**Background**

Coating lines for cosmetics packs and glass spray thin, fast-drying paint from guns fixed to the machine. The guns are taken off for cleaning several times a shift, and each change now means undoing hoses and resetting the spray. We need an automatic air-atomising spray gun and its mounting.

**Goals**

- A gun comes off and another goes on in under 30 s, without tools, with the hoses left connected.
- Locking takes under 60 N by hand. The lock survives 100 N.
- Spray air starts before the paint and stops after it.
- Atomising air and fan air are trimmed separately by hand, over at least 3 turns each. The settings survive a change of gun.
- The fan can be set to any angle.
- Pigment must not settle in the supply while the gun is shut.
- Paint that gets past a seal must not reach the trigger mechanism.

**Constraints**

- 1,500 a year.
- Mounting: a 12.7 mm cross bar, some with a 3 mm cross pin, 22 mm long and horizontal, beside the gun. The spray axis is 45 mm above the bar's centre and the face round the paint outlet 47 mm ahead of it, within 0.5 mm.
- Guns stand at 60 mm pitch: at most 55 mm wide with any handle in any position, 135 mm long and 110 mm high, without hose fittings. At most 1.1 kg.
- Hoses end in G 1/8 fittings (ISO 228), 13 mm across flats.
- Paint and air up to 7 bar. Trigger air is 4 to 7 bar; at 4 bar the opening force must exceed the closing force by a third.
- Existing recipes need a 0.7 mm paint orifice and 220 L/min of spray air at 0.7 bar.
- Paints are thinned with ketones and esters.

We are a maker of spray equipment with turning, milling, grinding and assembly. Suppliers offer castings, forgings, moulding, sheet cutting, heat treatment, brazing, plating, anodising, springs, seals and fasteners.

# The design

## What the brief loads

- **Lift at the joint.** Hoses stay behind, so paint and air cross a joint at up to 7 bar.
- **Weak trigger air.** At 4 bar, one signal must open two air streams and the paint, in order.
- **Thinners.** Whatever carries paint is stainless steel, PTFE or FEPM rubber of the ETP kind. Elsewhere the material is free.
- **60 mm pitch.** The hose fittings set the width.

## Layout: everything that stays, stays in the block

The manifold clamps on the bar and carries five ports (paint in, paint return, trigger, atomising and fan air) and both control valves, so settings survive a gun change. The gun sits on top: a stainless head for paint, an aluminium body with the cylinder behind it, and a rear housing for the springs.

| Choice | Alternative | Why it loses |
|---|---|---|
| Ports in rows of three and two | One row of five | At 15 mm centres with 14 mm flats it needs 4 × 15 + 14 = 74 mm; the limit is 55. Three need 44 mm |
| Face joint on a manifold | Five quick couplings | Five actions per change, and the gun still needs a clamp that restores its position |
| One central cam | Central screw from below | The bar lies right under the pin |
| | Two thumbscrews at the sides | Many turns each, and they can be tightened unevenly |
| One piston for air and paint | Separate valves with timers | More signals, and hose length upsets the order |
| 34 mm cylinder | 30 mm | 220 N at 4 bar against 193 N of springs: 1.14 times, 1.33 wanted |
| Aluminium body and housing | Stainless throughout | About 50 cm³ × 5.3 g/cm³ = 0.27 kg more, which breaks the 1.1 kg limit |

## Holding the gun down

Each port ring seals a 7.2 mm pocket: 40.7 mm² × 0.7 MPa = 28.5 N. The gun would tip about the manifold's front edge, so the pin, 14.2 mm behind that edge, must hold (57 × 10.2 + 57 × 28.9 + 20 × 30.7) / 14.2 = 200 N. Squeezing the four rings brings this to an estimated 375 N.

The pin's 7 mm ball drops into a hollow cam. Turning the lever 160° leads the neck along a slot, while a race 0.5 mm off centre draws the ball down 0.69 mm, or 0.63 mm after journal play. The rings need 0.35 mm at most. With greased friction of 0.12 the journal's friction circle is 0.12 × 6.47 = 0.78 mm, more than the 0.5 mm throw, so the cam locks itself. A further 50° of lever gives about 0.25 mm for wear.

The trigger air tube enters a bore 16.5 mm behind the pin and stops the gun twisting. Its ring seals sideways, so only the air in its 6 mm bore lifts the gun.

## Air first, paint second

Trigger air acts on the 34 mm bore less the 10 mm stem and two 7 mm valves: 752 mm² × 0.4 MPa = 301 N. At full stroke the springs give 13.17 N/mm × 12 mm + 3.2 N/mm × 11 mm = 193 N.

The piston travels 4 mm. It picks up both air valves after 0.2 mm of play and the needle's collar after 1 mm, then lifts the needle 3 mm. On closing the order reverses.

At rest the needle spring gives 26 N, and paint at 7 bar pushes back with under 5 N. Seen along the axis, the cones touch over 1.38 mm², so the seat bears 19 MPa.

## Keeping paint moving, and out of the cylinder

Two slanted drillings meet at the needle in the head, so paint flows in and back out with the gun shut. A PTFE lip backed by an O-ring seals the needle. Any leak meets three 4.2 mm holes in the body, two draining at the sides and one venting on top, before it reaches the piston stem.

## Shaping the spray

Atomising air leaves by the ring between the 1.5 mm nose and the 3.3 mm cap bore (6.8 mm²), fan air by two 2 mm jets (6.3 mm²). Slackening the retaining ring lets the cap turn on the tip's cone.

Each control valve closes over 3 mm on a 0.75 mm pitch, which is 4 turns. O-ring friction keeps the setting.

## Pieces, materials and processes

At 1,500 a year casting dies and moulds would not pay for these small, close-fitting pieces, so nearly all are cut from bar.

| Pieces | Material | Process | What it asks of the shape |
|---|---|---|---|
| Manifold, head | 303 stainless | Mill or turn, drill, ream, tap | Straight drillings that meet; spot-faced paint ports |
| Sprayhead, fluid tip | 303 stainless | Turn, drill; lap the tip's seat | Short orifice; thread reliefs |
| Needle; its sleeve | 304; 303 stainless | Grind rod; turn and ream | Plain rod pressed to a stop |
| Cam, lever | 420 stainless | Turn and mill; laser-cut; braze, harden together, grind journal | A tang that places the lever |
| Locking pin | 420 stainless, tempered bar | Turn | Radius under the collar |
| Body, rear housing, retaining ring | 6061-T6, anodised | Turn, mill flats, drill | Fits and threads masked |
| Air cap, valve bodies, gland nuts | C360 brass, nickel plated | Turn, mill, drill | Fine threads with reliefs |
| Valve stems, knobs, air tube | 303 stainless | Turn; mill the knob's flutes | Press length and shoulder on the tube |
| Piston, air valves, spring collar, button | Acetal | Turn; T-slots in the piston | Slots open to the rim |
| Packing | PTFE | Turn | Lip thick enough to cut |
| Gasket; ring seat | FKM; polypropylene | Die-cut | One thickness |
| Springs | 304 stainless | Coil | Room for spigots |

Bought parts are O-rings (FEPM at the ports and packing, FKM elsewhere), dowels and screws.

## Building it without fighting the springs

1. Press a dowel into the head, fit the packing, and screw on the body with its air tube and rings.
2. Add the front dowel, gasket, sprayhead and tip, then cap, seat and retaining ring.
3. Hook the air valves into the piston and push them in. Add needle, springs and button.
4. Screw on the rear housing. Its thread starts 9.5 mm out and the springs push only over the last 8 mm.
5. Fit the locking pin and port rings.
6. Build the control valves into the manifold, set the gun down, slide in the greased cam and fit its stop screw.

## Check against the brief

| Target | Verdict |
|---|---|
| Change in 30 s, no tools, hoses on | Missed: the manifold as modelled has no shut-off valves, so paint and air must first be shut off upstream. Opened at 7 bar, the lock lets 57 + 57 + 20 = 134 N throw the gun up in a spray of paint. Before release, the manifold must get hand valves that shut and vent both paint lines and the air, and block the lever until they have; their bulk, weight and seconds are to be worked out |
| Locking under 60 N | To be tested; estimated 44 to 52 N greased, above 60 N dry: a miss that a longer lever, or a slippery coating on the ball that thinner cannot strip, must cure |
| Lock survives 100 N | To be tested |
| Air before and after paint | Met: 1 mm piston lead, 0.8 mm of valve opening |
| Separate trim, 3 turns, settings kept | Met: 4 turns, valves stay on the manifold |
| Fan at any angle | Met: the slackened cap turns through 360° |
| Pigment kept moving in the supply | Met as far as the head; the last 42 mm to the outlet is still when shut, so the longest pause before a purge shot is to be found by test |
| Leaked paint kept from trigger | Met at the needle seal with the gun level, by two side drains. Open at the tip: paint past its rear cone enters the atomising air way, which leads back to an air valve and needs a drain or check valve |
| 1,500 a year | Not shown: bar work needs no long-lead tooling, but machine hours for 30 guns a week are to be worked out |
| Bar, pin and spray position | 45 and 47 mm as drawn, bore 12.8 mm, slots 3.2 × 23.6 mm; 0.5 mm tolerance to be tested |
| 55 × 135 × 110 mm | Met as drawn: 46.7 mm wide with the lever open, 121 long, 97 high with knobs fully out; to be checked again with the hand valves |
| 1.1 kg | To be weighed; design figure 0.925 kg, estimated at 0.98 kg as drawn, which leaves 0.12 kg for the hand valves |
| G 1/8, 13 mm fittings | To be tested: centres are 15 mm or more, but a 13 mm hexagon is 15 mm over its corners, which leaves little room for a spanner: 2 mm between facing flats. The ports must move apart or the hexagons be stepped in depth |
| 7 bar | To be tested |
| Opening force a third over closing | Met before seal friction: 301 / 193 = 1.56; friction, to be measured, must add no more than 32 N |
| 0.7 mm orifice | Met: drawn at 0.7 mm, and the lifted needle clears it |
| 220 L/min at 0.7 bar | To be tested, as is the fan's shape: with 0.7 bar in the cap, 13.1 mm² × 0.85 × 0.40 g/s per mm² = 4.45 g/s, or 222 L/min. A 3.1 mm cap bore leaves 12.1 mm² and 205 L/min, and would need about 0.8 bar |
| Ketones and esters | To be tested by soaking; the paint path is stainless, PTFE and FEPM |

Still open before release:

- The lock depends on grease, and thinner strips it from the ball, so until the dry force is cured each cleaned gun needs its ball greased before it goes back.
- The 1 mm cord rings that slide are squeezed 20%, more than I would like, because so thin a cord needs it for its tolerance; their wear is to be tested.
- The gland nuts hold by only 1.3 mm of full thread, so they need a set torque, not yet worked out.
- With all tolerances against it, a port ring can be squeezed less than 15%, so the pockets' depth needs a closer tolerance.

design.py (build123d, millimetres) builds the pieces and their assembly, and ends with product, the parts list, where each made piece names the folder of its shop programs. Its other words: bodies: what moves as one, the first standing still; joins: how the copies of a body hold; joints: a tree, each at 0 in the pose drawn; after: joints that move first; holds_by: the pair that keeps a setting, or hand, or load; lifts_off: kept on by its weight, or free to be pulled out; stops: copies that meet at the end of a range; followers: pushed along until they touch; springs: their two ends; order: each copy with the way it comes from, and how far; show: about six seconds of the product at work; stands: false if it is held, hung or bolted down; mounted: what a wall, door or bench holds; comes_out: pulls right out; part_of: the larger machine; yearly: how many are made in a year; spec: the ratings, loads, sizes and flows of such a product; tolerances: datums, sizes and fits that matter, by piece. Part 1 of 2:

FILE: design.py
"""Automatic air-atomising spray gun, locked on its lever manifold."""
from collections import namedtuple
from math import atan2, cos, degrees, hypot, radians, sin, sqrt, tan

from build123d import *

# Names in _X are stations on the spray axis, from the horn tips rearward; heights count from that axis.
# A profile is a list of (station, diameter) or (station, diameter, corner radius).

LENGTH, HEIGHT, WIDTH = 121, 97, 44
HALF = WIDTH / 2
AXIS_Z = HEIGHT - HALF
CORNER_D = 58

# Air cap and retaining ring
FACE_X, CAP_D, CAP_BORE = 3.3, 20.8, 3.3
DISH_D, DISH_FLOOR_D, EYE_D, EYE_DEPTH = 15.5, 7.7, 5.8, 0.2
HORN_W, HORN_H, HORN_ROOT, CHEEK_ANGLE = 4.7, 1.9, 1.5, 12
JET_D, JET_R = 2, 5.9
FEED_D, FEED_R = 2.2, 8.4  # fan air to the horns
CAP_FLANGE_X, CAP_END_X, CAP_FLANGE_D = 9.5, 12.5, 24.6
CONE_X, CONE_D, CONE_ANGLE = 11.2, 12, 30  # the cap's seat on the tip
RING_X, BAND_X, RING_END_X, RING_D, RING_BORE = 6, 20.1, 27.5, 39.4, 21
RING_THREAD, RING_THREAD_X = (35, 1), 22  # M35 x 1
SEAT_T, GASKET_T, NIP = 1, 2, 0.4  # ring seat, gasket, and its squeeze when the tip bottoms on its cone

# Fluid tip and sprayhead
TIP_X, NOSE_D, ORIFICE = 2.9, 1.5, 0.7
SEAT_X, SEAT_ANGLE, SEAT_LAND_D = 4.5, 30, 1.5  # tip and needle close on matching cones
TIP_BORE, TIP_AF, TIP_HEX_X, TIP_END_X = 6.2, 16, 14, 32.8
TIP_THREAD, TIP_THREAD_X, TIP_THREAD_END_X = (10, 0.75), 20, 28.5  # M10 x 0.75, tightened to 10 N m
THREAD_END_X, SPRAYHEAD_D, GASKET_X = 26, 33.1, 31.5
SPRAYHEAD_X, BOSS_END_X, SPRAYHEAD_BORE, ATOM_ROOM_X = 18, 21, 14, 25
ATOM_ROOM_D, FAN_R, FAN_W, FAN_DEPTH = 20, 13.25, 3.5, 3
FAN_ARC, KEY_HOLE = (120, 420), 3.2  # the fan air groove leaves a land on top for the dowel that keys gasket and sprayhead

# Head and body
HEAD_X, COLLAR_X, COLLAR_D, HEAD_CONE_X, HEAD_CORNER_X = 20, 30.5, 36.6, 32.2, 38.3
JOINT_X, BODY_CORNER_X, HOUSING_X = 53, 67.7, 76.5
RECESS_X, RECESS_D, NECK_D = GASKET_X + GASKET_T - NIP, SPRAYHEAD_D + 0.1, 12.5
SPIGOT_D, SPIGOT_X = 38, 54.5
PACKING_X, PACKING_D, PAINT_BORE, PAINT_END_X, NEEDLE_HOLE = 48, 6.5, 5, 46.4, 3.4
SCREW_AT, SCREW_SEAT_X, SCREW_LENGTH, SCREW_POCKET = 17, 65.5, 20, 8
DOWEL_Y, DOWEL_Z, DOWEL_FIT = -8, 12, 3.03  # a reamed slip fit keeps the undersides of head and body in one plane
DRAIN_X, DRAIN_Z, DRAIN_D = 57.6, -7.6, 4.2
AIR_X, AIR_Y, AIR_D = 63.2, 11, 4
PIN_X, PAINT_X, PAINT_D, PAINT_Y = 48.5, 44.5, 3.5, 16
TUBE_X, TUBE_D, TUBE_BORE, TUBE_IN, TRIGGER_Z = 65, 5, 3, 6, -12
FOOT_D, FOOT_L, FOOT_RING_AT = 6, 6, 1.5  # the air tube's foot seals in a bore, so its ring doesn't lift the gun
PORT_RING, PORT_POCKET, PORT_DEPTH = (4.5, 1.5), 7.2, 1.2  # the pockets are 4% under their rings, to grip them
AIR_PORT_DEPTH = 1.15  # under the body, whose face may stand a little off the manifold
LIGHT_GLAND, GROOVE = 1.3, 2  # depth and width for a 1.5 cord; sliding rings are greased
FINE_GLAND, FINE_GROOVE = 0.8, 1.5  # the same for a 1.0 cord

# Piston, air valves, needle and springs
BORE, FLOOR_X, BODY_END_X, STEM_D, STEM_X, STEM_RING_X = 34, 72.5, 86, 10, 62, 68.5
PISTON_X, PISTON_BACK_X, PISTON_END_X, RIM_X, RIM_W, RIM_ROOT = 73.5, 82.5, 90, 77.9, 2.65, 30.5
SPRING_BOSS_D, GRIP_W, GRIP_ROOT, GRIP_D = 16.4, 2.5, 11.5, 15  # a grooved knob stands out of the body, to pull the piston by
T_X, T_FLOOR_X, T_NECK, T_HEAD = 75, 76.7, 3.2, 6
VALVE_D, VALVE_SEAT_X, VALVE_SEAT_D, VALVE_RING_X = 7, 59.5, 5, 65.4
STROKE, LEAD = 4, 1  # air leads paint by LEAD
NEEDLE_D, NEEDLE_ANGLE, NEEDLE_POINT, ROD_END_X, LIP_T = 3, 10, 0.6, 84, 0.5
SLEEVE_X, SLEEVE_D, SLEEVE_RING_X, COLLAR_END_X, TAIL_D, NEEDLE_END_X = 78, 5, 85.5, 94, 4, 107
NEEDLE_LIFT, SPRING_SEAT_X, BUTTON_SEAT_X, FLANGE = 3.5, 105, 117, 2
# Both springs are 8 longer than fitted, so the housing's greased thread starts before they push
PISTON_SPRING = dict(wire=2.5, outer=22, active_coils=3.5, free_length=30.5, fitted_length=SPRING_SEAT_X - PISTON_BACK_X)
NEEDLE_SPRING = dict(wire=1.2, outer=10.5, active_coils=7, free_length=27,
                     fitted_length=BUTTON_SEAT_X - COLLAR_END_X - 2 * FLANGE)
STOP_X = PISTON_BACK_X + STROKE

# Rear housing
HOUSING_THREAD = (38, 1)  # M38 x 1
FLATS_X, FLATS, STEP_X, BARREL_D, TAPER_X, END_D = 87.7, 36, 92.7, 28.2, 113.1, 19
SPRING_ROOM_D, BUTTON_ROOM_D, VENT_D = 23, 11.5, 2.5
FUNNEL_D, FUNNEL_ANGLE = 16, 30  # leads the spring button into its room

# Manifold; its own heights count from its top face
BLOCK_X, BLOCK_L, BLOCK_H = 34.3, 44.7, 31
BOW_R, BOW_Y, EDGE, CORNER = 55, 14, 1.7, 1.4
SLOPE_Z, SLOPE_ANGLE, BELLY_X, BEVEL = -17, 30, 57.5, 30
BAR_D, BAR_X, BAR_Z = 12.8, FACE_X + 47, HALF - 45  # for a 12.7 (1/2 in) mounting bar
KEY_L, KEY_W, KEY_DEPTH, SET_SCREW_Y = 23.6, 3.2, 3.4, 9
G18, G18_DEPTH = (9.728, 0.907), 8.6  # G 1/8, ISO 228
UPPER_Y, UPPER_Z, LOWER_Y, LOWER_Z = 15, -9, 8, -23  # rear ports, 15 or more apart, each on a flat of 14 or more
SPOT_D, SPOT_DEPTH = 16, 1.5  # the paint ports' seal faces lie below the corner chamfers

# Lock; angles run from +y toward +z
CAM_X, CAM_L, CAM_D, CAM_Z = 28.3, 29, 13, -8
LEVER_ANGLE, SWING, LEVER_T, LEVER_REACH, PAD_R, PAD_X = -20, 160, 3, 24.7, 5.8, 24.7
# An eccentric race in the cam wedges on the pin's ball; journal, race and ball are greased
THROW, THROW_ANGLE, TAKE_UP, RESERVE = 0.5, 195, 4, 50  # tight after TAKE_UP, the journal's play, when new; after RESERVE when worn
CAM_BORE, SLOT_W, BRIDGE, DRAG_RING_X = 7.6, 4.4, 3.6, 41  # an O-ring's drag keeps the open lever up
KEEPER_X, KEEPER_W, KEEPER_ROOT, KEEPER_CUTTER = 38, 3.5, 9.4, 16  # groove for the cam screw; the race centres the cam in it
BALL_D, BALL_DROP, PIN_NECK, PIN_COLLAR, PIN_THREAD, PIN_IN = 7, 6.2, 4, 9, (6, 1), 8
ENTRY_W, ENTRY_END, ENTRY_ANGLE, BRIDGE_ANGLE = BALL_D + 1, 1.5, 90 + SWING, (SWING - RESERVE) / 2 - 90
TANG_W, TANG_FOOT, MORTISE_R = 2.5, 1, 1  # the lever's tang ends TANG_FOOT from the cam's axis

# Control valves; their stations count downward from the manifold's underside
HEX_AF, HEX_H, NUT_H, KNOB_TOP, KNOB_H, KNOB_D, KNOB_TOP_D, SHANK_D = 13, 6, 3, 13, 9, 12.2, 10.8, 6
FLUTE_D, FLUTE_R = 8, 9
BOSS_THREAD, STEM_THREAD, NUT_THREAD = (10, 0.75), (7, 0.75), (9, 0.5)
BOSS_H, NUT_IN, GLAND_FLOOR, TRIM_SEAT, TRIM_TRAVEL, TRIM_ANGLE = 7, 4.1, 0.5, -16, 3, 15
KNOB_BORE_D, KNOB_IN, GRUB_AT = 4, 6, 3.3

Drilling = namedtuple("Drilling", "at along d depth point thread thread_depth", defaults=(140, None, 0))
UP, DOWN, REAR, FRONT, LEFT, RIGHT = (0, 0, 1), (0, 0, -1), (1, 0, 0), (-1, 0, 0), (0, 1, 0), (0, -1, 0)
SIDES = (1, -1)


def slope(angle):
    return tan(radians(angle))


def local(origin, *points):
    """A profile given in stations, moved to the piece's own origin."""
    return [(x - origin, *rest) for x, *rest in points]


def groove(x, width, d, root):
    return (x, d), (x, root), (x + width, root), (x + width, d)


def toward(start, end, d, past=0):
    """A drilling from one point to another."""
    way = Vector(end) - Vector(start)
    return Drilling(start, tuple(way.normalized()), d, way.length + past, 118)


def section(outside, inside=None):
    """The half section between two profiles."""
    points = outside + (inside or [(outside[0][0], 0), (outside[-1][0], 0)])[::-1]
    with BuildSketch() as half:
        with BuildLine():
            Polyline([(x, d / 2) for x, d, *_ in points], close=True)
        make_face()
        for x, d, radius in (p for p in points if len(p) == 3):
            fillet(half.vertices().sort_by_distance((x, d / 2, 0))[0], radius)
    return half.sketch


def drill(*holes):
    """Holes with their drill points; a thread stands at its major diameter."""
    for h in holes:
        start = -h.d / 2 if h.point == 118 else 0  # jig holes may enter aslant
        wall = [(start, h.thread[0]), (h.thread_depth, h.thread[0]), (h.thread_depth, h.d)] if h.thread else [(start, h.d)]
        tip = h.depth + h.d / 2 * slope(90 - h.point / 2)
        mouth = Plane(h.at, z_dir=h.along).location * Rot(0, -90, 0)
        add(mouth * Solid.revolve(section(wall + [(h.depth, h.d)], [(start, 0), (tip, 0)]).face(), 360, Axis.X), mode=Mode.SUBTRACT)


def six_at(x, radius):
    return [(x, radius * cos(radians(a)), radius * sin(radians(a))) for a in range(0, 360, 60)]


def hexagon(across, rotation=30):
    with BuildSketch(Plane.YZ) as flats:
        RegularPolygon(across / 2, 6, major_radius=False, rotation=rotation)
    extrude(flats.sketch, 40, both=True, mode=Mode.INTERSECT)


def cone_d(x):
    return CONE_D + 2 * (x - CONE_X) * slope(CONE_ANGLE)


CAP_OUT = [(0, 18.2), (1.3, CAP_D), (CAP_FLANGE_X, CAP_D), (CAP_FLANGE_X, CAP_FLANGE_D),
           (CAP_END_X - 0.3, CAP_FLANGE_D), (CAP_END_X, CAP_FLANGE_D - 0.6)]
CAP_DISH = [(0, DISH_D), (FACE_X, DISH_FLOOR_D), (FACE_X, EYE_D), (FACE_X + EYE_DEPTH, EYE_D), (FACE_X + EYE_DEPTH, CAP_BORE)]
CAP_ROOM = [(4.4, CAP_BORE), (4.4 + (CONE_D - CAP_BORE) / 2 * slope(31), CONE_D), (CONE_X, CONE_D), (CAP_END_X, cone_d(CAP_END_X))]
DISH_ANGLE = degrees(atan2(2 * FACE_X, DISH_D - DISH_FLOOR_D))
JET_X = (DISH_D / 2 - JET_R) * slope(DISH_ANGLE)
CAP_JETS = [toward((JET_X, 0, s * JET_R), (JET_X + (FEED_R - JET_R) / slope(DISH_ANGLE), 0, s * FEED_R), JET_D) for s in SIDES]
CAP_FEEDS = [Drilling((CAP_END_X, 0, s * FEED_R), FRONT, FEED_D, 9, 118) for s in SIDES]
CHEEK_X = HORN_H + HORN_ROOT * slope(45 - CHEEK_ANGLE / 2)


def make_air_cap():
    with BuildPart() as cap:
        revolve(section(CAP_OUT, CAP_DISH + CAP_ROOM), Axis.X)
        with BuildSketch() as cheeks:
            Polygon((-1, HORN_W / 2), (CHEEK_X, HORN_W / 2), (CHEEK_X + 10 * slope(CHEEK_ANGLE), HORN_W / 2 + 10),
                    (-1, HORN_W / 2 + 10), align=None)
            fillet(cheeks.vertices().sort_by_distance((CHEEK_X, HORN_W / 2, 0))[0], HORN_ROOT)
            mirror(about=Plane.XZ)
        extrude(amount=CAP_D, both=True, mode=Mode.SUBTRACT)
        drill(*CAP_FEEDS, *CAP_JETS)
    return cap.part


RING_OUT = local(RING_X, (RING_X, 25.2, 2), (BAND_X - 0.6, 37.8), (BAND_X, RING_D), (RING_END_X - 1.5, RING_D), (RING_END_X, 37))
RING_IN = local(RING_X, (RING_X, RING_BORE), (CAP_FLANGE_X - SEAT_T, RING_BORE), (CAP_FLANGE_X - SEAT_T, 25), (13, 25),
                (RING_THREAD_X - 2, 32), (RING_THREAD_X - 2, 35.2), (RING_THREAD_X, 35.2), (RING_THREAD_X, RING_THREAD[0]),
                (RING_END_X - 0.3, RING_THREAD[0]), (RING_END_X, RING_THREAD[0] + 0.6))


def make_retaining_ring():
    with BuildPart() as ring:
        revolve(section(RING_OUT, RING_IN), Axis.X)
    return ring.part


SEAT_D = CAP_FLANGE_D + 0.2


def make_ring_seat():
    with BuildPart() as seat:
        with BuildSketch(Plane.YZ):
            Circle(SEAT_D / 2)
            Circle(RING_BORE / 2, mode=Mode.SUBTRACT)
        extrude(amount=SEAT_T)
    return seat.part


TIP_CORNER_X, SEAT_END_X = TIP_HEX_X + 0.8, SEAT_X + (TIP_BORE - ORIFICE) / 2 / slope(SEAT_ANGLE)
TIP_OUT = local(TIP_X, (TIP_X, NOSE_D), (SEAT_X, NOSE_D), (8.9, 7.7), (CONE_X, 7.7), (CONE_X, CONE_D), (TIP_HEX_X, cone_d(TIP_HEX_X)),
                (TIP_CORNER_X, 18), (SPRAYHEAD_X, 18), (SPRAYHEAD_X, 8.9), (TIP_THREAD_X, 8.9), (TIP_THREAD_X, TIP_THREAD[0]),
                (TIP_THREAD_END_X - 0.6, TIP_THREAD[0]), (TIP_THREAD_END_X, 8.8), (TIP_END_X - 1.1, 8.8), (TIP_END_X, PAINT_BORE + 1.6))
TIP_IN = local(TIP_X, (TIP_X, ORIFICE), (SEAT_X, ORIFICE), (SEAT_END_X, TIP_BORE), (TIP_END_X, TIP_BORE))
TIP_HOLES = [toward(*ends, 1.4, 0.3) for ends in zip(six_at(CONE_X - TIP_X, 4.8), six_at(SPRAYHEAD_X - TIP_X, 5.5))]  # atomising air


def make_fluid_tip():
    with BuildPart() as tip:
        revolve(section(TIP_OUT, TIP_IN), Axis.X)
        hexagon(TIP_AF, 0)
        drill(*TIP_HOLES)
    return tip.part


SPRAYHEAD_OUT = local(SPRAYHEAD_X, (SPRAYHEAD_X, 19), (SPRAYHEAD_X + 0.5, 20), (BOSS_END_X, 20), (BOSS_END_X, 33.6),
                      (BOSS_END_X + 0.7, RING_THREAD[0]), (THREAD_END_X, RING_THREAD[0]), (THREAD_END_X + 1, SPRAYHEAD_D),
                      (GASKET_X - 0.3, SPRAYHEAD_D), (GASKET_X, SPRAYHEAD_D - 0.6))
SPRAYHEAD_IN = local(SPRAYHEAD_X, (SPRAYHEAD_X, SPRAYHEAD_BORE), (ATOM_ROOM_X, SPRAYHEAD_BORE), (ATOM_ROOM_X + 3.5, ATOM_ROOM_D),
                     (GASKET_X, ATOM_ROOM_D))
SPRAYHEAD_HOLES = [Drilling(p, FRONT, 2.5, 11) for p in six_at(GASKET_X - SPRAYHEAD_X, FAN_R)]  # fan air
SPRAYHEAD_KEY = Drilling((GASKET_X - SPRAYHEAD_X, 0, FAN_R), FRONT, KEY_HOLE, 3)


def make_sprayhead():
    with BuildPart() as sprayhead:
        revolve(section(SPRAYHEAD_OUT, SPRAYHEAD_IN), Axis.X)
        drill(*SPRAYHEAD_HOLES, SPRAYHEAD_KEY)
    return sprayhead.part


GASKET_D, GASKET_HOLES = SPRAYHEAD_D - 0.3, [h.at[1:] for h in (*SPRAYHEAD_HOLES, SPRAYHEAD_KEY)]


def make_gasket():
    with BuildPart() as gasket:
        with BuildSketch(Plane.YZ):
            Circle(GASKET_D / 2)
            Circle(ATOM_ROOM_D / 2, mode=Mode.SUBTRACT)
            with Locations(GASKET_HOLES):
                Circle(KEY_HOLE / 2, mode=Mode.SUBTRACT)
        extrude(amount=GASKET_T)
    return gasket.part


# Head and body both have their origin on the joint between them.
CORNERS = [(y * SCREW_AT, z * SCREW_AT) for y in SIDES for z in SIDES]
PAINT_SLOPE = PAINT_Y / (HALF - UPPER_Z)
PAINT_PORT_Y = HALF * PAINT_SLOPE
HEAD_OUT = local(JOINT_X, (HEAD_X, NECK_D - 0.6), (HEAD_X + 0.3, NECK_D), (COLLAR_X, NECK_D), (COLLAR_X, COLLAR_D - 1),
                 (COLLAR_X + 0.5, COLLAR_D), (HEAD_CONE_X, COLLAR_D), (HEAD_CORNER_X, CORNER_D), (JOINT_X, CORNER_D),
                 (JOINT_X, SPIGOT_D - 0.05), (SPIGOT_X - 0.4, SPIGOT_D - 0.05), (SPIGOT_X, SPIGOT_D - 0.85))
HEAD_TAP_X = TIP_THREAD_END_X + 2.2
HEAD_IN = local(JOINT_X, (HEAD_X, 10.6), (HEAD_X + 0.3, TIP_THREAD[0]), (HEAD_TAP_X, TIP_THREAD[0]), (HEAD_TAP_X, 9.2),
                (TIP_END_X - 0.8, 9.2), (TIP_END_X - 0.8, PAINT_BORE + 3.2), (TIP_END_X + 0.8, PAINT_BORE),
                (PAINT_END_X, PAINT_BORE), (PAINT_END_X + 0.3, NEEDLE_HOLE),
                (PACKING_X, NEEDLE_HOLE), (PACKING_X, PACKING_D), (SPIGOT_X - 0.7, PACKING_D), (SPIGOT_X, PACKING_D + 0.8))
# Holes of the head
HEAD_SCREWS = [Drilling((0, y, z), FRONT, 3.3, 11.5, 140, (4, 0.7), 9) for y, z in CORNERS]
HEAD_DOWEL = Drilling((SPIGOT_X - JOINT_X, DOWEL_Y, DOWEL_Z), FRONT, 2.98, 6)
HEAD_KEY = Drilling((RECESS_X - JOINT_X, 0, FAN_R), REAR, HEAD_DOWEL.d, 5)
HEAD_PORTS = [Drilling((PAINT_X - JOINT_X, s * PAINT_PORT_Y, -HALF), UP, PORT_POCKET, PORT_DEPTH, 180) for s in SIDES]
HEAD_PIN = Drilling((PIN_X - JOINT_X, 0, -HALF), UP, 5, PIN_IN + 3, 140, PIN_THREAD, PIN_IN + 1.5)
HEAD_PAINT = [toward((PAINT_X - JOINT_X, s * (HALF - PORT_DEPTH) * PAINT_SLOPE, PORT_DEPTH - HALF), (PAINT_X - JOINT_X, 0, 0), PAINT_D, -1)
              for s in SIDES]
HEAD_AIR = [toward((SPIGOT_X - JOINT_X, AIR_Y, 0), (RECESS_X - JOINT_X, 8.2, 0), 3.5, 0.5),  # atomising
            toward((SPIGOT_X - JOINT_X, -AIR_Y, 0), (RECESS_X + FAN_DEPTH - JOINT_X, -FAN_R, 0), AIR_D, 0.3)]  # fan


def make_head():
    with BuildPart() as head:
        revolve(section(HEAD_OUT, HEAD_IN), Axis.X)
        Box(LENGTH, WIDTH, WIDTH, mode=Mode.INTERSECT)
        with BuildSketch(Plane.YZ.offset(RECESS_X - JOINT_X)):
            Circle(RECESS_D / 2)
            Circle(NECK_D / 2, mode=Mode.SUBTRACT)
        extrude(amount=COLLAR_X - RECESS_X, mode=Mode.SUBTRACT)
        with BuildSketch(Plane.YZ.offset(RECESS_X - JOINT_X)):
            SlotArc(Edge.make_circle(FAN_R, start_angle=FAN_ARC[0], end_angle=FAN_ARC[1]), FAN_W)
        extrude(amount=FAN_DEPTH, mode=Mode.SUBTRACT)
        drill(*HEAD_SCREWS, HEAD_DOWEL, HEAD_KEY, *HEAD_PORTS, HEAD_PIN, *HEAD_PAINT, *HEAD_AIR)
    return head.part


LIP_X, LIP_END_X, LIP_D, LIP_BORE = PACKING_X + 0.1, PACKING_X + GROOVE, NEEDLE_D + 2 * LIP_T, NEEDLE_D - 0.02

PACKING_OUT = local(PACKING_X, (LIP_X, LIP_D), (LIP_END_X, LIP_D), (LIP_END_X, PACKING_D - 0.1), (SPIGOT_X, PACKING_D - 0.1))
PACKING_IN = local(PACKING_X, (LIP_X, LIP_BORE), (LIP_END_X, LIP_BORE), (LIP_END_X + 0.02, NEEDLE_D + 0.1), (SPIGOT_X, NEEDLE_D + 0.1))

def make_packing():  # its O-ring and the paint's pressure keep the thin lip on the needle as it wears
    with BuildPart() as packing:
        revolve(section(PACKING_OUT, PACKING_IN), Axis.X)
    return packing.part


SOCKET_X, STEM_ROOM_X, DRAIN_BORE = SPIGOT_X + 0.05, STEM_X - 1, 5
BODY_OUT = local(JOINT_X, (JOINT_X, CORNER_D), (BODY_CORNER_X, CORNER_D), (HOUSING_X, 43.2), (HOUSING_X, 36.6), (HOUSING_X + 2, 36.6),
                 (HOUSING_X + 2, HOUSING_THREAD[0]), (BODY_END_X - 0.7, HOUSING_THREAD[0]), (BODY_END_X, 36.6))
BODY_IN = local(JOINT_X, (JOINT_X, SPIGOT_D), (SOCKET_X, SPIGOT_D), (SOCKET_X, DRAIN_BORE), (STEM_ROOM_X, DRAIN_BORE),
                (STEM_ROOM_X, STEM_D), *groove(STEM_RING_X, GROOVE, STEM_D, STEM_D - 0.1 + 2 * LIGHT_GLAND), (FLOOR_X - 0.6, STEM_D),
                (FLOOR_X, STEM_D + 0.6), (FLOOR_X, BORE), (BODY_END_X - 1, BORE), (BODY_END_X, BORE + 0.8))
BODY_SCREWS = [Drilling((0, y, z), REAR, 4.5, SCREW_SEAT_X - JOINT_X + 1) for y, z in CORNERS]
BODY_POCKETS = [Drilling((HOUSING_X - JOINT_X, y, z), FRONT, SCREW_POCKET, HOUSING_X - SCREW_SEAT_X, 180) for y, z in CORNERS]
# Dowel hole and air ways of the body
BODY_DOWEL = Drilling((SOCKET_X - JOINT_X, DOWEL_Y, DOWEL_Z), REAR, DOWEL_FIT, 4)
BODY_JOINT_PORTS = [Drilling((SOCKET_X - JOINT_X, s * AIR_Y, 0), REAR, PORT_POCKET, PORT_DEPTH - 0.05, 180) for s in SIDES]
BODY_OUTLETS = [Drilling((SOCKET_X - JOINT_X, s * AIR_Y, 0), REAR, AIR_D, 6) for s in SIDES]
BODY_VALVES = [Drilling((FLOOR_X - JOINT_X, s * AIR_Y, 0), FRONT, VALVE_D - 0.2, FLOOR_X - VALVE_SEAT_X, 180) for s in SIDES]
BODY_GUIDES = [h._replace(d=VALVE_D, depth=h.depth - 1) for h in BODY_VALVES]
BODY_SEATS = [h._replace(d=VALVE_SEAT_D, point=90) for h in BODY_VALVES]
BODY_MOUTHS = [h._replace(d=VALVE_D + 0.8, depth=0.01, point=60) for h in BODY_VALVES]
BODY_TRIGGER = Drilling((FLOOR_X - JOINT_X, 0, TRIGGER_Z), FRONT, 3.3, FLOOR_X - TUBE_X + 1)
BODY_PORTS = [Drilling((AIR_X - JOINT_X, s * AIR_Y, -HALF), UP, PORT_POCKET, AIR_PORT_DEPTH, 180) for s in SIDES]
BODY_RISERS = [h._replace(d=AIR_D, depth=HALF - 1, point=140) for h in BODY_PORTS]
BODY_TUBE = Drilling((TUBE_X - JOINT_X, 0, -HALF), UP, TUBE_D, TUBE_IN + 1, 180)
BODY_FEED = BODY_TUBE._replace(d=TUBE_BORE, depth=HALF + TRIGGER_Z, point=140)
BODY_DRAINS = [toward((DRAIN_X - JOINT_X, 0, HALF), (DRAIN_X - JOINT_X, 0, DRAIN_Z), DRAIN_D, -0.5),
               *(toward((DRAIN_X - JOINT_X, s * HALF, DRAIN_Z), (DRAIN_X - JOINT_X, 0, DRAIN_Z), DRAIN_D, 0.5) for s in SIDES)]


def make_body():
    with BuildPart() as body:
        revolve(section(BODY_OUT, BODY_IN), Axis.X)
        Box(LENGTH, WIDTH, WIDTH, mode=Mode.INTERSECT)
        drill(*BODY_SCREWS, *BODY_POCKETS, BODY_DOWEL, *BODY_JOINT_PORTS, *BODY_OUTLETS)
        drill(*BODY_VALVES, *BODY_GUIDES, *BODY_SEATS, *BODY_MOUTHS, BODY_TRIGGER)
        drill(*BODY_PORTS, *BODY_RISERS, BODY_TUBE, BODY_FEED, *BODY_DRAINS)
    return body.part


TUBE_OUT = [(-TUBE_IN, TUBE_D - 0.5), (0.6 - TUBE_IN, TUBE_D + 0.03), (0, TUBE_D + 0.03), (0, FOOT_D - 0.1),
            *groove(FOOT_RING_AT, FINE_GROOVE, FOOT_D - 0.1, FOOT_D - 2 * FINE_GLAND), (FOOT_L - 2.2, FOOT_D - 0.1), (FOOT_L, TUBE_BORE + 0.8)]


def make_air_tube():  # carries trigger air across the joint and keeps the gun from twisting
    with BuildPart() as tube:
        revolve(section(TUBE_OUT, [(TUBE_OUT[0][0], TUBE_BORE), (TUBE_OUT[-1][0], TUBE_BORE)]), Axis.X)
    return tube.part


PISTON_OUT = local(PISTON_X, (STEM_X, STEM_D - 1), (STEM_X + 1, STEM_D - 0.1), (PISTON_X, STEM_D - 0.1), (PISTON_X, BORE - 1),
                   (PISTON_X + 0.4, BORE - 0.2), *groove(RIM_X, RIM_W, BORE - 0.2, RIM_ROOT), (PISTON_BACK_X - 0.4, BORE - 0.2),
                   (PISTON_BACK_X, BORE - 1), (PISTON_BACK_X, SPRING_BOSS_D), (BODY_END_X, SPRING_BOSS_D), (BODY_END_X, GRIP_ROOT),
                   (BODY_END_X + GRIP_W, GRIP_ROOT), (BODY_END_X + GRIP_W, GRIP_D), (PISTON_END_X - 0.4, GRIP_D), (PISTON_END_X, GRIP_D - 0.8))
PISTON_IN = local(PISTON_X, (STEM_X, SLEEVE_D + 0.1), *groove(SLEEVE_RING_X, GROOVE, SLEEVE_D + 0.1, SLEEVE_D + 2 * LIGHT_GLAND),
                  (PISTON_END_X, SLEEVE_D + 0.1))
T_END = AIR_Y - 0.2


def make_piston():
    with BuildPart() as piston:
        revolve(section(PISTON_OUT, PISTON_IN), Axis.X)
        for x, width in ((PISTON_X, T_NECK), (T_X, T_HEAD)):
            with BuildSketch(Plane.YZ.offset(x - PISTON_X)):
                with Locations([(s * (T_END + 5), 0) for s in SIDES]):
                    SlotCenterToCenter(10, width)
            extrude(amount=T_FLOOR_X - x, mode=Mode.SUBTRACT)
    return piston.part


VALVE_OUT = local(VALVE_SEAT_X, (VALVE_SEAT_X - 0.8, VALVE_SEAT_D - 1.6), (VALVE_SEAT_X + 0.2, VALVE_SEAT_D + 0.4),
                  (VALVE_RING_X - 2, VALVE_SEAT_D + 0.4), (VALVE_RING_X - 1.2, VALVE_D - 0.1),
                  *groove(VALVE_RING_X, GROOVE, VALVE_D - 0.1, VALVE_D - 2 * LIGHT_GLAND), (T_X - 1.8, VALVE_D - 0.1), (T_X - 1.8, T_NECK - 0.3),
                  (T_X + 0.2, T_NECK - 0.3), (T_X + 0.2, T_HEAD - 0.4), (T_FLOOR_X, T_HEAD - 0.4))


def make_air_valve():
    with BuildPart() as valve:
        revolve(section(VALVE_OUT), Axis.X)
    return valve.part


NEEDLE_CONE = [((d - ORIFICE) / 2 / slope(SEAT_ANGLE), d) for d in (NEEDLE_POINT, SEAT_LAND_D)]
NEEDLE_SHANK = (NEEDLE_CONE[1][0] + (NEEDLE_D - SEAT_LAND_D) / 2 / slope(NEEDLE_ANGLE), NEEDLE_D)
NEEDLE_OUT = [(TIP_X - SEAT_X, NEEDLE_POINT - 0.2), *NEEDLE_CONE, NEEDLE_SHANK,
              *local(SEAT_X, (ROD_END_X - 1.2, NEEDLE_D), (ROD_END_X, NEEDLE_D - 0.6))]


def make_needle():  # its point clears the orifice and ends flush with the tip
    with BuildPart() as needle:
        revolve(section(NEEDLE_OUT), Axis.X)
    return needle.part


SLEEVE_OUT = local(SLEEVE_X, (SLEEVE_X, 4.2), (SLEEVE_X + 1, SLEEVE_D), (PISTON_END_X + LEAD, SLEEVE_D), (PISTON_END_X + LEAD, 8.5),
                   (COLLAR_END_X - 0.3, 8.5), (COLLAR_END_X, 7.9), (COLLAR_END_X, TAIL_D), (NEEDLE_END_X - 0.5, TAIL_D), (NEEDLE_END_X, TAIL_D - 1))
SLEEVE_FLOOR = Drilling((0, 0, 0), REAR, NEEDLE_D - 0.2, ROD_END_X - SLEEVE_X, 180)
SLEEVE_BORE = SLEEVE_FLOOR._replace(d=NEEDLE_D - 0.02, depth=SLEEVE_FLOOR.depth - 0.55)
SLEEVE_MOUTH = SLEEVE_FLOOR._replace(d=NEEDLE_D + 0.1, depth=1.5, point=140)


def make_needle_sleeve():  # the needle's collar and tail; the rod, held in a collet close by, is pressed to the hole's floor
    with BuildPart() as sleeve:
        revolve(section(SLEEVE_OUT), Axis.X)
        drill(SLEEVE_FLOOR, SLEEVE_BORE, SLEEVE_MOUTH)
    return sleeve.part


GUIDE_D, FLANGE_D = 7.8, 11
SPRING_COLLAR_OUT = [(0, FLANGE_D), (FLANGE, FLANGE_D), (FLANGE, GUIDE_D), (4.5, GUIDE_D), (5, GUIDE_D - 1)]
BUTTON_NOSE = NEEDLE_END_X + NEEDLE_LIFT - BUTTON_SEAT_X
BUTTON_OUT = [(BUTTON_NOSE, GUIDE_D - 1), (BUTTON_NOSE + 0.5, GUIDE_D), (-FLANGE, GUIDE_D), (-FLANGE, FLANGE_D), (-1, FLANGE_D),
              (0, FLANGE_D - 2)]
SPRING_COLLAR_BORE, BUTTON_BORE = TAIL_D + 0.1, 1.6


def make_spring_collar():
    with BuildPart() as collar:
        revolve(section(SPRING_COLLAR_OUT, [(0, SPRING_COLLAR_BORE), (SPRING_COLLAR_OUT[-1][0], SPRING_COLLAR_BORE)]), Axis.X)
    return collar.part


def make_spring_button():  # spring seat and the needle's back stop
    with BuildPart() as button:
        revolve(section(BUTTON_OUT, [(BUTTON_NOSE, BUTTON_BORE), (0, BUTTON_BORE)]), Axis.X)
    return button.part


def coil(wire, outer, fitted_length, **_):
    with BuildPart() as spring:
        with BuildSketch():
            Circle(outer / 2)
            Circle(outer / 2 - wire, mode=Mode.SUBTRACT)
        extrude(amount=fitted_length)
    return spring.part


def make_piston_spring():
    return coil(**PISTON_SPRING)


def make_needle_spring():
    return coil(**NEEDLE_SPRING)


HOUSING_OUT = local(HOUSING_X, (HOUSING_X, WIDTH - 0.8), (HOUSING_X + 0.4, WIDTH), (STEP_X, WIDTH, 5), (STEP_X, BARREL_D, 2.5),
                    (TAPER_X, BARREL_D, 4), (LENGTH, END_D, 3.5))
HOUSING_IN = local(HOUSING_X, (HOUSING_X, HOUSING_THREAD[0] + 0.6), (HOUSING_X + 0.3, HOUSING_THREAD[0]), (STOP_X - 2, HOUSING_THREAD[0]),
                   (STOP_X - 2, 38.2), (STOP_X, 38.2), (STOP_X, SPRING_ROOM_D), (SPRING_SEAT_X, SPRING_ROOM_D),
                   (SPRING_SEAT_X, FUNNEL_D), (SPRING_SEAT_X + (FUNNEL_D - BUTTON_ROOM_D) / 2 / slope(FUNNEL_ANGLE), BUTTON_ROOM_D),
                   (BUTTON_SEAT_X, BUTTON_ROOM_D), (BUTTON_SEAT_X, VENT_D), (LENGTH, VENT_D))


def make_rear_housing():
    with BuildPart() as housing:
        revolve(section(HOUSING_OUT, HOUSING_IN), Axis.X)
        with Locations([(FLATS_X - HOUSING_X, s * (FLATS / 2 + 5), 0) for s in SIDES]):
            Box(10, 10, WIDTH, align=(Align.MIN, Align.CENTER, Align.CENTER), mode=Mode.SUBTRACT)
    return housing.part


BALL_TOP = BALL_DROP - sqrt(BALL_D**2 - PIN_NECK**2) / 2
PIN_COLLAR_H, PIN_ROOT = 1.3, 0.5
PIN_SHANK = [(-PIN_IN, 4.6), (0.7 - PIN_IN, PIN_THREAD[0]), (-2, PIN_THREAD[0]), (-2, 4.7), (0, 4.7), (0, PIN_COLLAR - 0.2),
             (PIN_COLLAR_H - 0.3, PIN_COLLAR - 0.2), (PIN_COLLAR_H, PIN_COLLAR - 0.8), (PIN_COLLAR_H, PIN_NECK), (BALL_TOP, PIN_NECK)]
PIN_NOSE = [(BALL_DROP, BALL_D), (BALL_DROP + 2.7, 5)]
PIN_SLOT_W, PIN_SLOT_DEPTH = 1.5, 1.2


def make_locking_pin():  # the cam draws its ball head down
    with BuildPart() as pin:
        with BuildSketch() as half:
            with BuildLine():
                Polyline((PIN_NOSE[1][0], 0), (-PIN_IN, 0), *[(x, d / 2) for x, d in PIN_SHANK])
                RadiusArc((BALL_TOP, PIN_NECK / 2), (BALL_DROP, BALL_D / 2), BALL_D / 2)
                Polyline(*[(x, d / 2) for x, d in PIN_NOSE], (PIN_NOSE[1][0], 0))
            make_face()
            fillet(half.vertices().sort_by_distance((PIN_COLLAR_H, PIN_NECK / 2, 0))[0], PIN_ROOT)
        revolve(axis=Axis.X)
        with Locations((PIN_NOSE[1][0], 0, 0)):
            Box(2 * PIN_SLOT_DEPTH, PIN_SLOT_W, BALL_D, mode=Mode.SUBTRACT)
    return pin.part


# The manifold's origin is the middle of its top front edge.
BOW_X = sqrt(BOW_R**2 - BOW_Y**2)
BOW_END = (BOW_X - sqrt(BOW_R**2 - (HALF - CORNER) ** 2), HALF - CORNER)
BLOCK_SIDE = [BOW_END, (BOW_END[0] + CORNER, HALF), (BLOCK_L - CORNER, HALF), (BLOCK_L, HALF - CORNER)]
SLOPE_IN = Vector(cos(radians(SLOPE_ANGLE)), 0, sin(radians(SLOPE_ANGLE)))
BAR_AT = Vector(BAR_X - BLOCK_X, 0, BAR_Z)
SLOPE_GAP = (BAR_AT - Vector(0, 0, SLOPE_Z)).dot(SLOPE_IN)
BLOCK_BAR = Drilling((BAR_AT.X, HALF, BAR_Z), RIGHT, BAR_D, WIDTH + 1)
BLOCK_SET_SCREWS = [Drilling(tuple(BAR_AT - SLOPE_IN * SLOPE_GAP + Vector(0, s * SET_SCREW_Y)), tuple(SLOPE_IN), 4.2, 9, 140, (5, 0.8), 7)
                    for s in SIDES]
BLOCK_CAM_FLOOR = Drilling((0, 0, CAM_Z), REAR, CAM_D - 0.2, CAM_X + CAM_L + 1 - BLOCK_X, 180)
BLOCK_CAM = BLOCK_CAM_FLOOR._replace(d=CAM_D, depth=BLOCK_CAM_FLOOR.depth - 0.55)
BLOCK_PIN = Drilling((PIN_X - BLOCK_X, 0, 0), DOWN, PIN_COLLAR, 7)
KEEPER_SEAT, NOTCH_W = KEEPER_ROOT / 2 + 10.5, 6
BLOCK_KEEPER = Drilling((KEEPER_X - BLOCK_X, KEEPER_SEAT, CAM_Z), RIGHT, 2.5, 12.5, 140, (3, 0.5), 11)
# Ports: paint in, paint out, trigger air, atomising air, fan air; their ways inside the block
PORTS = [(UPPER_Y, UPPER_Z), (-UPPER_Y, UPPER_Z), (0, UPPER_Z), (LOWER_Y, LOWER_Z), (-LOWER_Y, LOWER_Z)]
BLOCK_SPOTS = [Drilling((BLOCK_L, y, z), FRONT, SPOT_D, SPOT_DEPTH, 180) for y, z in PORTS[:2]]
BLOCK_PORTS = [Drilling((BLOCK_L - SPOT_DEPTH * (abs(y) == UPPER_Y), y, z), FRONT, 8.8, 10, 180, G18, G18_DEPTH) for y, z in PORTS]
BLOCK_PORT_MOUTHS = [h._replace(d=10, depth=0.01, point=90, thread=None) for h in BLOCK_PORTS]
BLOCK_PAINT_RUNS = [Drilling((BLOCK_L, s * PAINT_Y, UPPER_Z), FRONT, AIR_D, BLOCK_X + BLOCK_L - PAINT_X + 1) for s in SIDES]
BLOCK_PAINT = [toward((PAINT_X - BLOCK_X, s * PAINT_PORT_Y, 0), (PAINT_X - BLOCK_X, s * PAINT_Y, UPPER_Z), PAINT_D) for s in SIDES]
BLOCK_AIR_RUNS = [Drilling((BLOCK_L, y, z), FRONT, AIR_D, BLOCK_X + BLOCK_L - TUBE_X)
                  for y, z in ((0, UPPER_Z), *((s * (LOWER_Y + 0.5), LOWER_Z + 2.3) for s in SIDES))]
BLOCK_TUBE_FLOOR = Drilling((TUBE_X - BLOCK_X, 0, 0), DOWN, FOOT_D - 0.2, 2 - UPPER_Z)
BLOCK_TUBE = BLOCK_TUBE_FLOOR._replace(d=FOOT_D, depth=FOOT_L + 0.5, point=180)
BLOCK_TUBE_MOUTH = BLOCK_TUBE._replace(d=FOOT_D + 1.2, depth=0.01, point=60)
BLOCK_RISERS = [Drilling((AIR_X - BLOCK_X, s * AIR_Y, -BLOCK_H), UP, AIR_D, BLOCK_H + 1) for s in SIDES]
BLOCK_VALVES = [h._replace(d=9.3, depth=-TRIM_SEAT - (9.3 - AIR_D) / 2 * slope(20), thread=BOSS_THREAD, thread_depth=BOSS_H + 1.2)
                for h in BLOCK_RISERS]
BLOCK_VALVE_SEALS = [h._replace(d=11.8, depth=0.78, point=180) for h in BLOCK_RISERS]


def manifold_plan():
    with BuildSketch() as plan:
        with BuildLine():
            Line((0, -BOW_Y), (0, BOW_Y))
            for s in SIDES:
                corners = [(x, s * y) for x, y in BLOCK_SIDE]
                RadiusArc((0, s * BOW_Y), corners[0], s * BOW_R)
                Polyline(*corners, (BLOCK_L, 0))
        make_face()
    return plan.sketch


def make_manifold():
    with BuildPart() as block:
        extrude(manifold_plan(), BLOCK_H, DOWN)
        # top edges: bevelled sides and back, chamfered bow
        with BuildSketch(Plane.YZ):
            Polygon((HALF - EDGE / slope(BEVEL), 0), (HALF, -EDGE), (HALF, 0), align=None)
            mirror(about=Plane.YZ)
        extrude(amount=BLOCK_L, mode=Mode.SUBTRACT)
        with BuildSketch(Plane.XZ):
            Polygon((BLOCK_L - EDGE / slope(BEVEL), 0), (BLOCK_L, -EDGE), (BLOCK_L, 0), align=None)
            Polygon((0, SLOPE_Z), (0, -BLOCK_H), ((BLOCK_H + SLOPE_Z) * slope(SLOPE_ANGLE), -BLOCK_H), align=None)
        extrude(amount=HALF, both=True, mode=Mode.SUBTRACT)
        with BuildSketch(Plane.XZ):
            Polygon((BOW_X - BOW_R + EDGE, 0), (BOW_X - BOW_R - 1, 0), (BOW_X - BOW_R - 1, -EDGE - 1), align=None)
        revolve(axis=Axis((BOW_X, 0, 0), UP), mode=Mode.SUBTRACT)
        # the underside runs out in a cone
        with BuildSketch(Plane.XZ):
            with Locations((BELLY_X - BLOCK_X + HALF - 0.1, -BLOCK_H)):
                Polygon((0, 0), (12, 0), (12, 12 * slope(BEVEL)), align=None)
        revolve(axis=Axis((BELLY_X - BLOCK_X, 0, 0), UP), mode=Mode.SUBTRACT)
        # slots for the bar's cross pin
        for s in SIDES:
            with BuildSketch(Plane.XZ.offset(s * HALF)):
                with Locations((BAR_AT.X, BAR_Z)):
                    SlotOverall(KEY_L, KEY_W)
            extrude(amount=KEY_DEPTH, both=True, mode=Mode.SUBTRACT)
        # notch for the cam screw's head, on the far side
        with BuildSketch(Plane.XZ.offset(-HALF)):
            with Locations((0, CAM_Z)):
                SlotCenterToCenter(2 * (KEEPER_X - BLOCK_X), NOTCH_W)
        extrude(amount=HALF - KEEPER_SEAT, mode=Mode.SUBTRACT)
        drill(BLOCK_BAR, *BLOCK_SET_SCREWS, BLOCK_CAM_FLOOR, BLOCK_CAM, BLOCK_PIN, BLOCK_KEEPER)
        drill(*BLOCK_SPOTS, *BLOCK_PORTS, *BLOCK_PORT_MOUTHS, *BLOCK_PAINT_RUNS, *BLOCK_PAINT, *BLOCK_AIR_RUNS)
        drill(BLOCK_TUBE_FLOOR, BLOCK_TUBE, BLOCK_TUBE_MOUTH, *BLOCK_VALVES, *BLOCK_RISERS, *BLOCK_VALVE_SEALS)
    return block.part


JOURNAL_D = CAM_D - 0.06
CAM_OUT = [(0, JOURNAL_D - 1.8), (0.7, JOURNAL_D), *groove(DRAG_RING_X - CAM_X, GROOVE, JOURNAL_D, CAM_D - 2 * LIGHT_GLAND),
           (CAM_L - 0.5, JOURNAL_D), (CAM_L, JOURNAL_D - 1)]

CAM_FLOOR = PIN_X - CAM_X - ENTRY_W / 2

ECCENTRIC = Vector(0, THROW, 0).rotate(Axis.X, THROW_ANGLE)
CAM_HOLLOW = Drilling((CAM_L, ECCENTRIC.Y, ECCENTRIC.Z), FRONT, CAM_BORE, CAM_L - CAM_FLOOR, 180)
ORBIT = hypot(ECCENTRIC.Y, -CAM_Z - BALL_DROP - ECCENTRIC.Z)  # of the ball's centre in the race, which has the ball's radius
RACE_D, RACE_W = 2 * ORBIT + sqrt(BALL_D**2 - SLOT_W**2), sqrt(BALL_D**2 - (CAM_BORE - 2 * ORBIT) ** 2)
LEVER_FRONT, LEVER_BACK = 0.7, 5.1
TANG_X, MORTISE = (LEVER_FRONT + LEVER_BACK) / 2, (TANG_W + 2 * MORTISE_R, LEVER_T + 0.1)
KEEPER_FRONT, KEEPER_LEAD = KEEPER_X - KEEPER_W / 2 - CAM_X, 9.2  # the groove's ends meet the screw KEEPER_LEAD past the cutter
KEEPER_R, KEEPER_ARC = (KEEPER_ROOT + KEEPER_CUTTER) / 2, (KEEPER_LEAD - RESERVE, SWING - KEEPER_LEAD)


def make_cam():
    with BuildPart() as cam:
        revolve(section(CAM_OUT), Axis.X)
        drill(CAM_HOLLOW)
        with BuildSketch(Plane.XY.offset(ECCENTRIC.Z)):  # race
            with Locations((PIN_X - CAM_X, ECCENTRIC.Y + ORBIT)):
                Circle(BALL_D / 2)
                Rectangle(BALL_D, RACE_D / 2 - ORBIT, align=(Align.CENTER, Align.MIN), mode=Mode.INTERSECT)
        revolve(axis=Axis(ECCENTRIC, REAR), mode=Mode.SUBTRACT)
        with BuildSketch(Plane.YZ.offset(CAM_FLOOR)):  # way in for the pin's head
            with PolarLocations(ENTRY_END + CAM_D / 2, 1, ENTRY_ANGLE):
                SlotCenterToCenter(CAM_D, ENTRY_W)
        extrude(amount=CAM_L, mode=Mode.SUBTRACT)
        with BuildSketch(Plane.YZ.offset(PIN_X - CAM_X)):  # slot for its neck
            with PolarLocations(BRIDGE - CAM_D / 2, 1, BRIDGE_ANGLE):
                Rectangle(CAM_D, 2 * CAM_D)
        extrude(amount=SLOT_W / 2, both=True, mode=Mode.SUBTRACT)
        with BuildSketch(Plane.YZ.offset(KEEPER_FRONT)):
            SlotArc(Edge.make_circle(KEEPER_R, start_angle=KEEPER_ARC[0], end_angle=KEEPER_ARC[1]), KEEPER_CUTTER)
        extrude(amount=KEEPER_W, mode=Mode.SUBTRACT)
        with BuildSketch(Plane.XZ.rotated((LEVER_ANGLE, 0, 0)).offset(-TANG_FOOT)):  # mortise for the lever
            with Locations((TANG_X, 0)):
                RectangleRounded(*MORTISE, MORTISE_R)
        extrude(amount=-CAM_D / 2, mode=Mode.SUBTRACT)
    return cam.part


# The lever lies in its own XY plane, its origin on the cam's axis at the cam's front.
PAD_MID = PAD_X - CAM_X
WAIST_R, HEEL_R, PAD_Y = LEVER_FRONT - PAD_MID, LEVER_BACK - PAD_MID, LEVER_REACH - 2 * PAD_R
LEVER_OUTLINE = [((LEVER_FRONT, JOURNAL_D / 2), 0), ((LEVER_FRONT, PAD_Y - WAIST_R), 0), ((PAD_MID, PAD_Y), -WAIST_R),
                 ((PAD_MID - PAD_R, PAD_Y + PAD_R), PAD_R), ((PAD_MID, LEVER_REACH), PAD_R),
                 ((LEVER_BACK, LEVER_REACH - HEEL_R), HEEL_R), ((LEVER_BACK, JOURNAL_D / 2), 0)]  # clockwise: point, radius on the way to it


def make_lever():
    with BuildPart() as lever:
        with BuildSketch():
            with BuildLine():
                for (start, _), (end, radius) in zip(LEVER_OUTLINE[-1:] + LEVER_OUTLINE, LEVER_OUTLINE):
                    RadiusArc(start, end, radius) if radius else Line(start, end)
            make_face()
            with Locations((TANG_X, TANG_FOOT)):  # tang
                Rectangle(TANG_W, JOURNAL_D / 2 - TANG_FOOT, align=(Align.CENTER, Align.MIN))
        extrude(amount=LEVER_T / 2, both=True)
    return lever.part


HEX_D = 14.8
VALVE_BODY_OUT = [(-BOSS_H, 9), (0.5 - BOSS_H, BOSS_THREAD[0]), (-1.5, BOSS_THREAD[0]), (-1.5, 9), (0, 9), (0, HEX_AF), (0.5, HEX_D),
                  (HEX_H - 0.5, HEX_D), (HEX_H, HEX_AF - 0.2)]
# The gland's smooth bore lies beyond the nut's thread, whose core is wider than the ring
GLAND_D, GLAND_END, NUT_NOSE = SHANK_D + 2 * FINE_GLAND, GLAND_FLOOR + FINE_GROOVE, 0.6
NUT_RELIEF, GLAND_RELIEF, RUN_OUT = 1.2, 1.1, 0.3  # both threads run out into their reliefs, so the nut screws home
NUT_THREAD_END = GLAND_END + 0.4 + GLAND_RELIEF
VALVE_BODY_IN = [(-BOSS_H, STEM_THREAD[0]), (GLAND_FLOOR, STEM_THREAD[0]), (GLAND_FLOOR, GLAND_D), (GLAND_END, GLAND_D), (GLAND_END + 0.4, 8.5),
                 (GLAND_END + 0.4, 9.1), (NUT_THREAD_END, 9.1), (NUT_THREAD_END, NUT_THREAD[0]), (HEX_H - 0.1, NUT_THREAD[0]), (HEX_H, 9.2)]
NUT_OUT = [(-NUT_IN, GLAND_D - 0.1), (NUT_NOSE - NUT_IN, GLAND_D - 0.1), (NUT_NOSE - NUT_IN, 8.3), (NUT_NOSE + 0.35 - NUT_IN, NUT_THREAD[0]),
           (-NUT_RELIEF, NUT_THREAD[0]), (-NUT_RELIEF, 8.3), (0, 8.3), (0, HEX_AF - 0.2), (0.5, HEX_D), (NUT_H - 0.5, HEX_D), (NUT_H, HEX_AF - 0.2)]
NUT_BORE = SHANK_D + 0.1


def make_valve_body():
    with BuildPart() as body:
        revolve(section(VALVE_BODY_OUT, VALVE_BODY_IN), Axis.X)
        hexagon(HEX_AF)
    return body.part


def make_gland_nut():
    with BuildPart() as nut:
        revolve(section(NUT_OUT, [(-NUT_IN, NUT_BORE), (NUT_H, NUT_BORE)]), Axis.X)
        hexagon(HEX_AF)
    return nut.part


TRIM_X, STOP_COLLAR_X, STEM_THREAD_X = TRIM_SEAT + TRIM_TRAVEL, -BOSS_H - 1.5, GLAND_FLOOR - 0.2
STEM_END_D = KNOB_BORE_D - 0.05
STEM_OUT = [(TRIM_X - 1.5, AIR_D - 3 * slope(TRIM_ANGLE)), (STOP_COLLAR_X, AIR_D + 2 * (STOP_COLLAR_X - TRIM_X) * slope(TRIM_ANGLE)),
            (STOP_COLLAR_X, 8), (-BOSS_H, 8), (-BOSS_H, SHANK_D), (1.5 - BOSS_H, SHANK_D), (1.5 - BOSS_H, STEM_THREAD[0]),
            (STEM_THREAD_X - 0.5, STEM_THREAD[0]), (STEM_THREAD_X, SHANK_D),
            (KNOB_TOP - 0.3, SHANK_D), (KNOB_TOP, SHANK_D - 0.6), (KNOB_TOP, STEM_END_D),
            (KNOB_TOP + KNOB_IN - 0.4, STEM_END_D), (KNOB_TOP + KNOB_IN, STEM_END_D - 0.8)]


def make_valve_stem():
    with BuildPart() as stem:
        revolve(section(STEM_OUT), Axis.X)
    return stem.part


KNOB_OUT = [(0, KNOB_TOP_D, 1.2), (KNOB_H - 0.8, KNOB_D), (KNOB_H, KNOB_D - 1.6)]
KNOB_BORE = Drilling((0, 0, 0), REAR, KNOB_BORE_D, KNOB_IN + 0.7)
KNOB_GRUB = Drilling((GRUB_AT, 0, FLUTE_R - FLUTE_D / 2), DOWN, 2.5, 5.5, 118, (3, 0.5), 4.3)


def make_knob():
    with BuildPart() as knob:
        revolve(section(KNOB_OUT), Axis.X)
        with BuildSketch(Plane.YZ):
            with PolarLocations(FLUTE_R, 6, 30):
                Circle(FLUTE_D / 2)
        extrude(amount=KNOB_H, mode=Mode.SUBTRACT)
        drill(KNOB_BORE, KNOB_GRUB)
    return knob.part


def o_ring(bore, cord):
    with BuildPart() as ring:
        Torus((bore + cord) / 2, cord / 2)
    return ring.part


def screw(d, length, head_d, head_h, key, key_depth):
    """A socket screw; without a head it is a set screw."""
    head = [(0, d), (0, head_d), (head_h - 0.3, head_d), (head_h, head_d - 0.6)] if head_h else [(0, d)]
    with BuildPart() as part:
        add(Rot(0, -90, 0) * Solid.revolve(section([(-length, 0.76 * d), (0.12 * d - length, d), *head]).face(), 360, Axis.X))
        with BuildSketch(Plane.XY.offset(head_h)):
            RegularPolygon(key / 2, 6, major_radius=False)
        extrude(amount=-key_depth, mode=Mode.SUBTRACT)
    return part.part
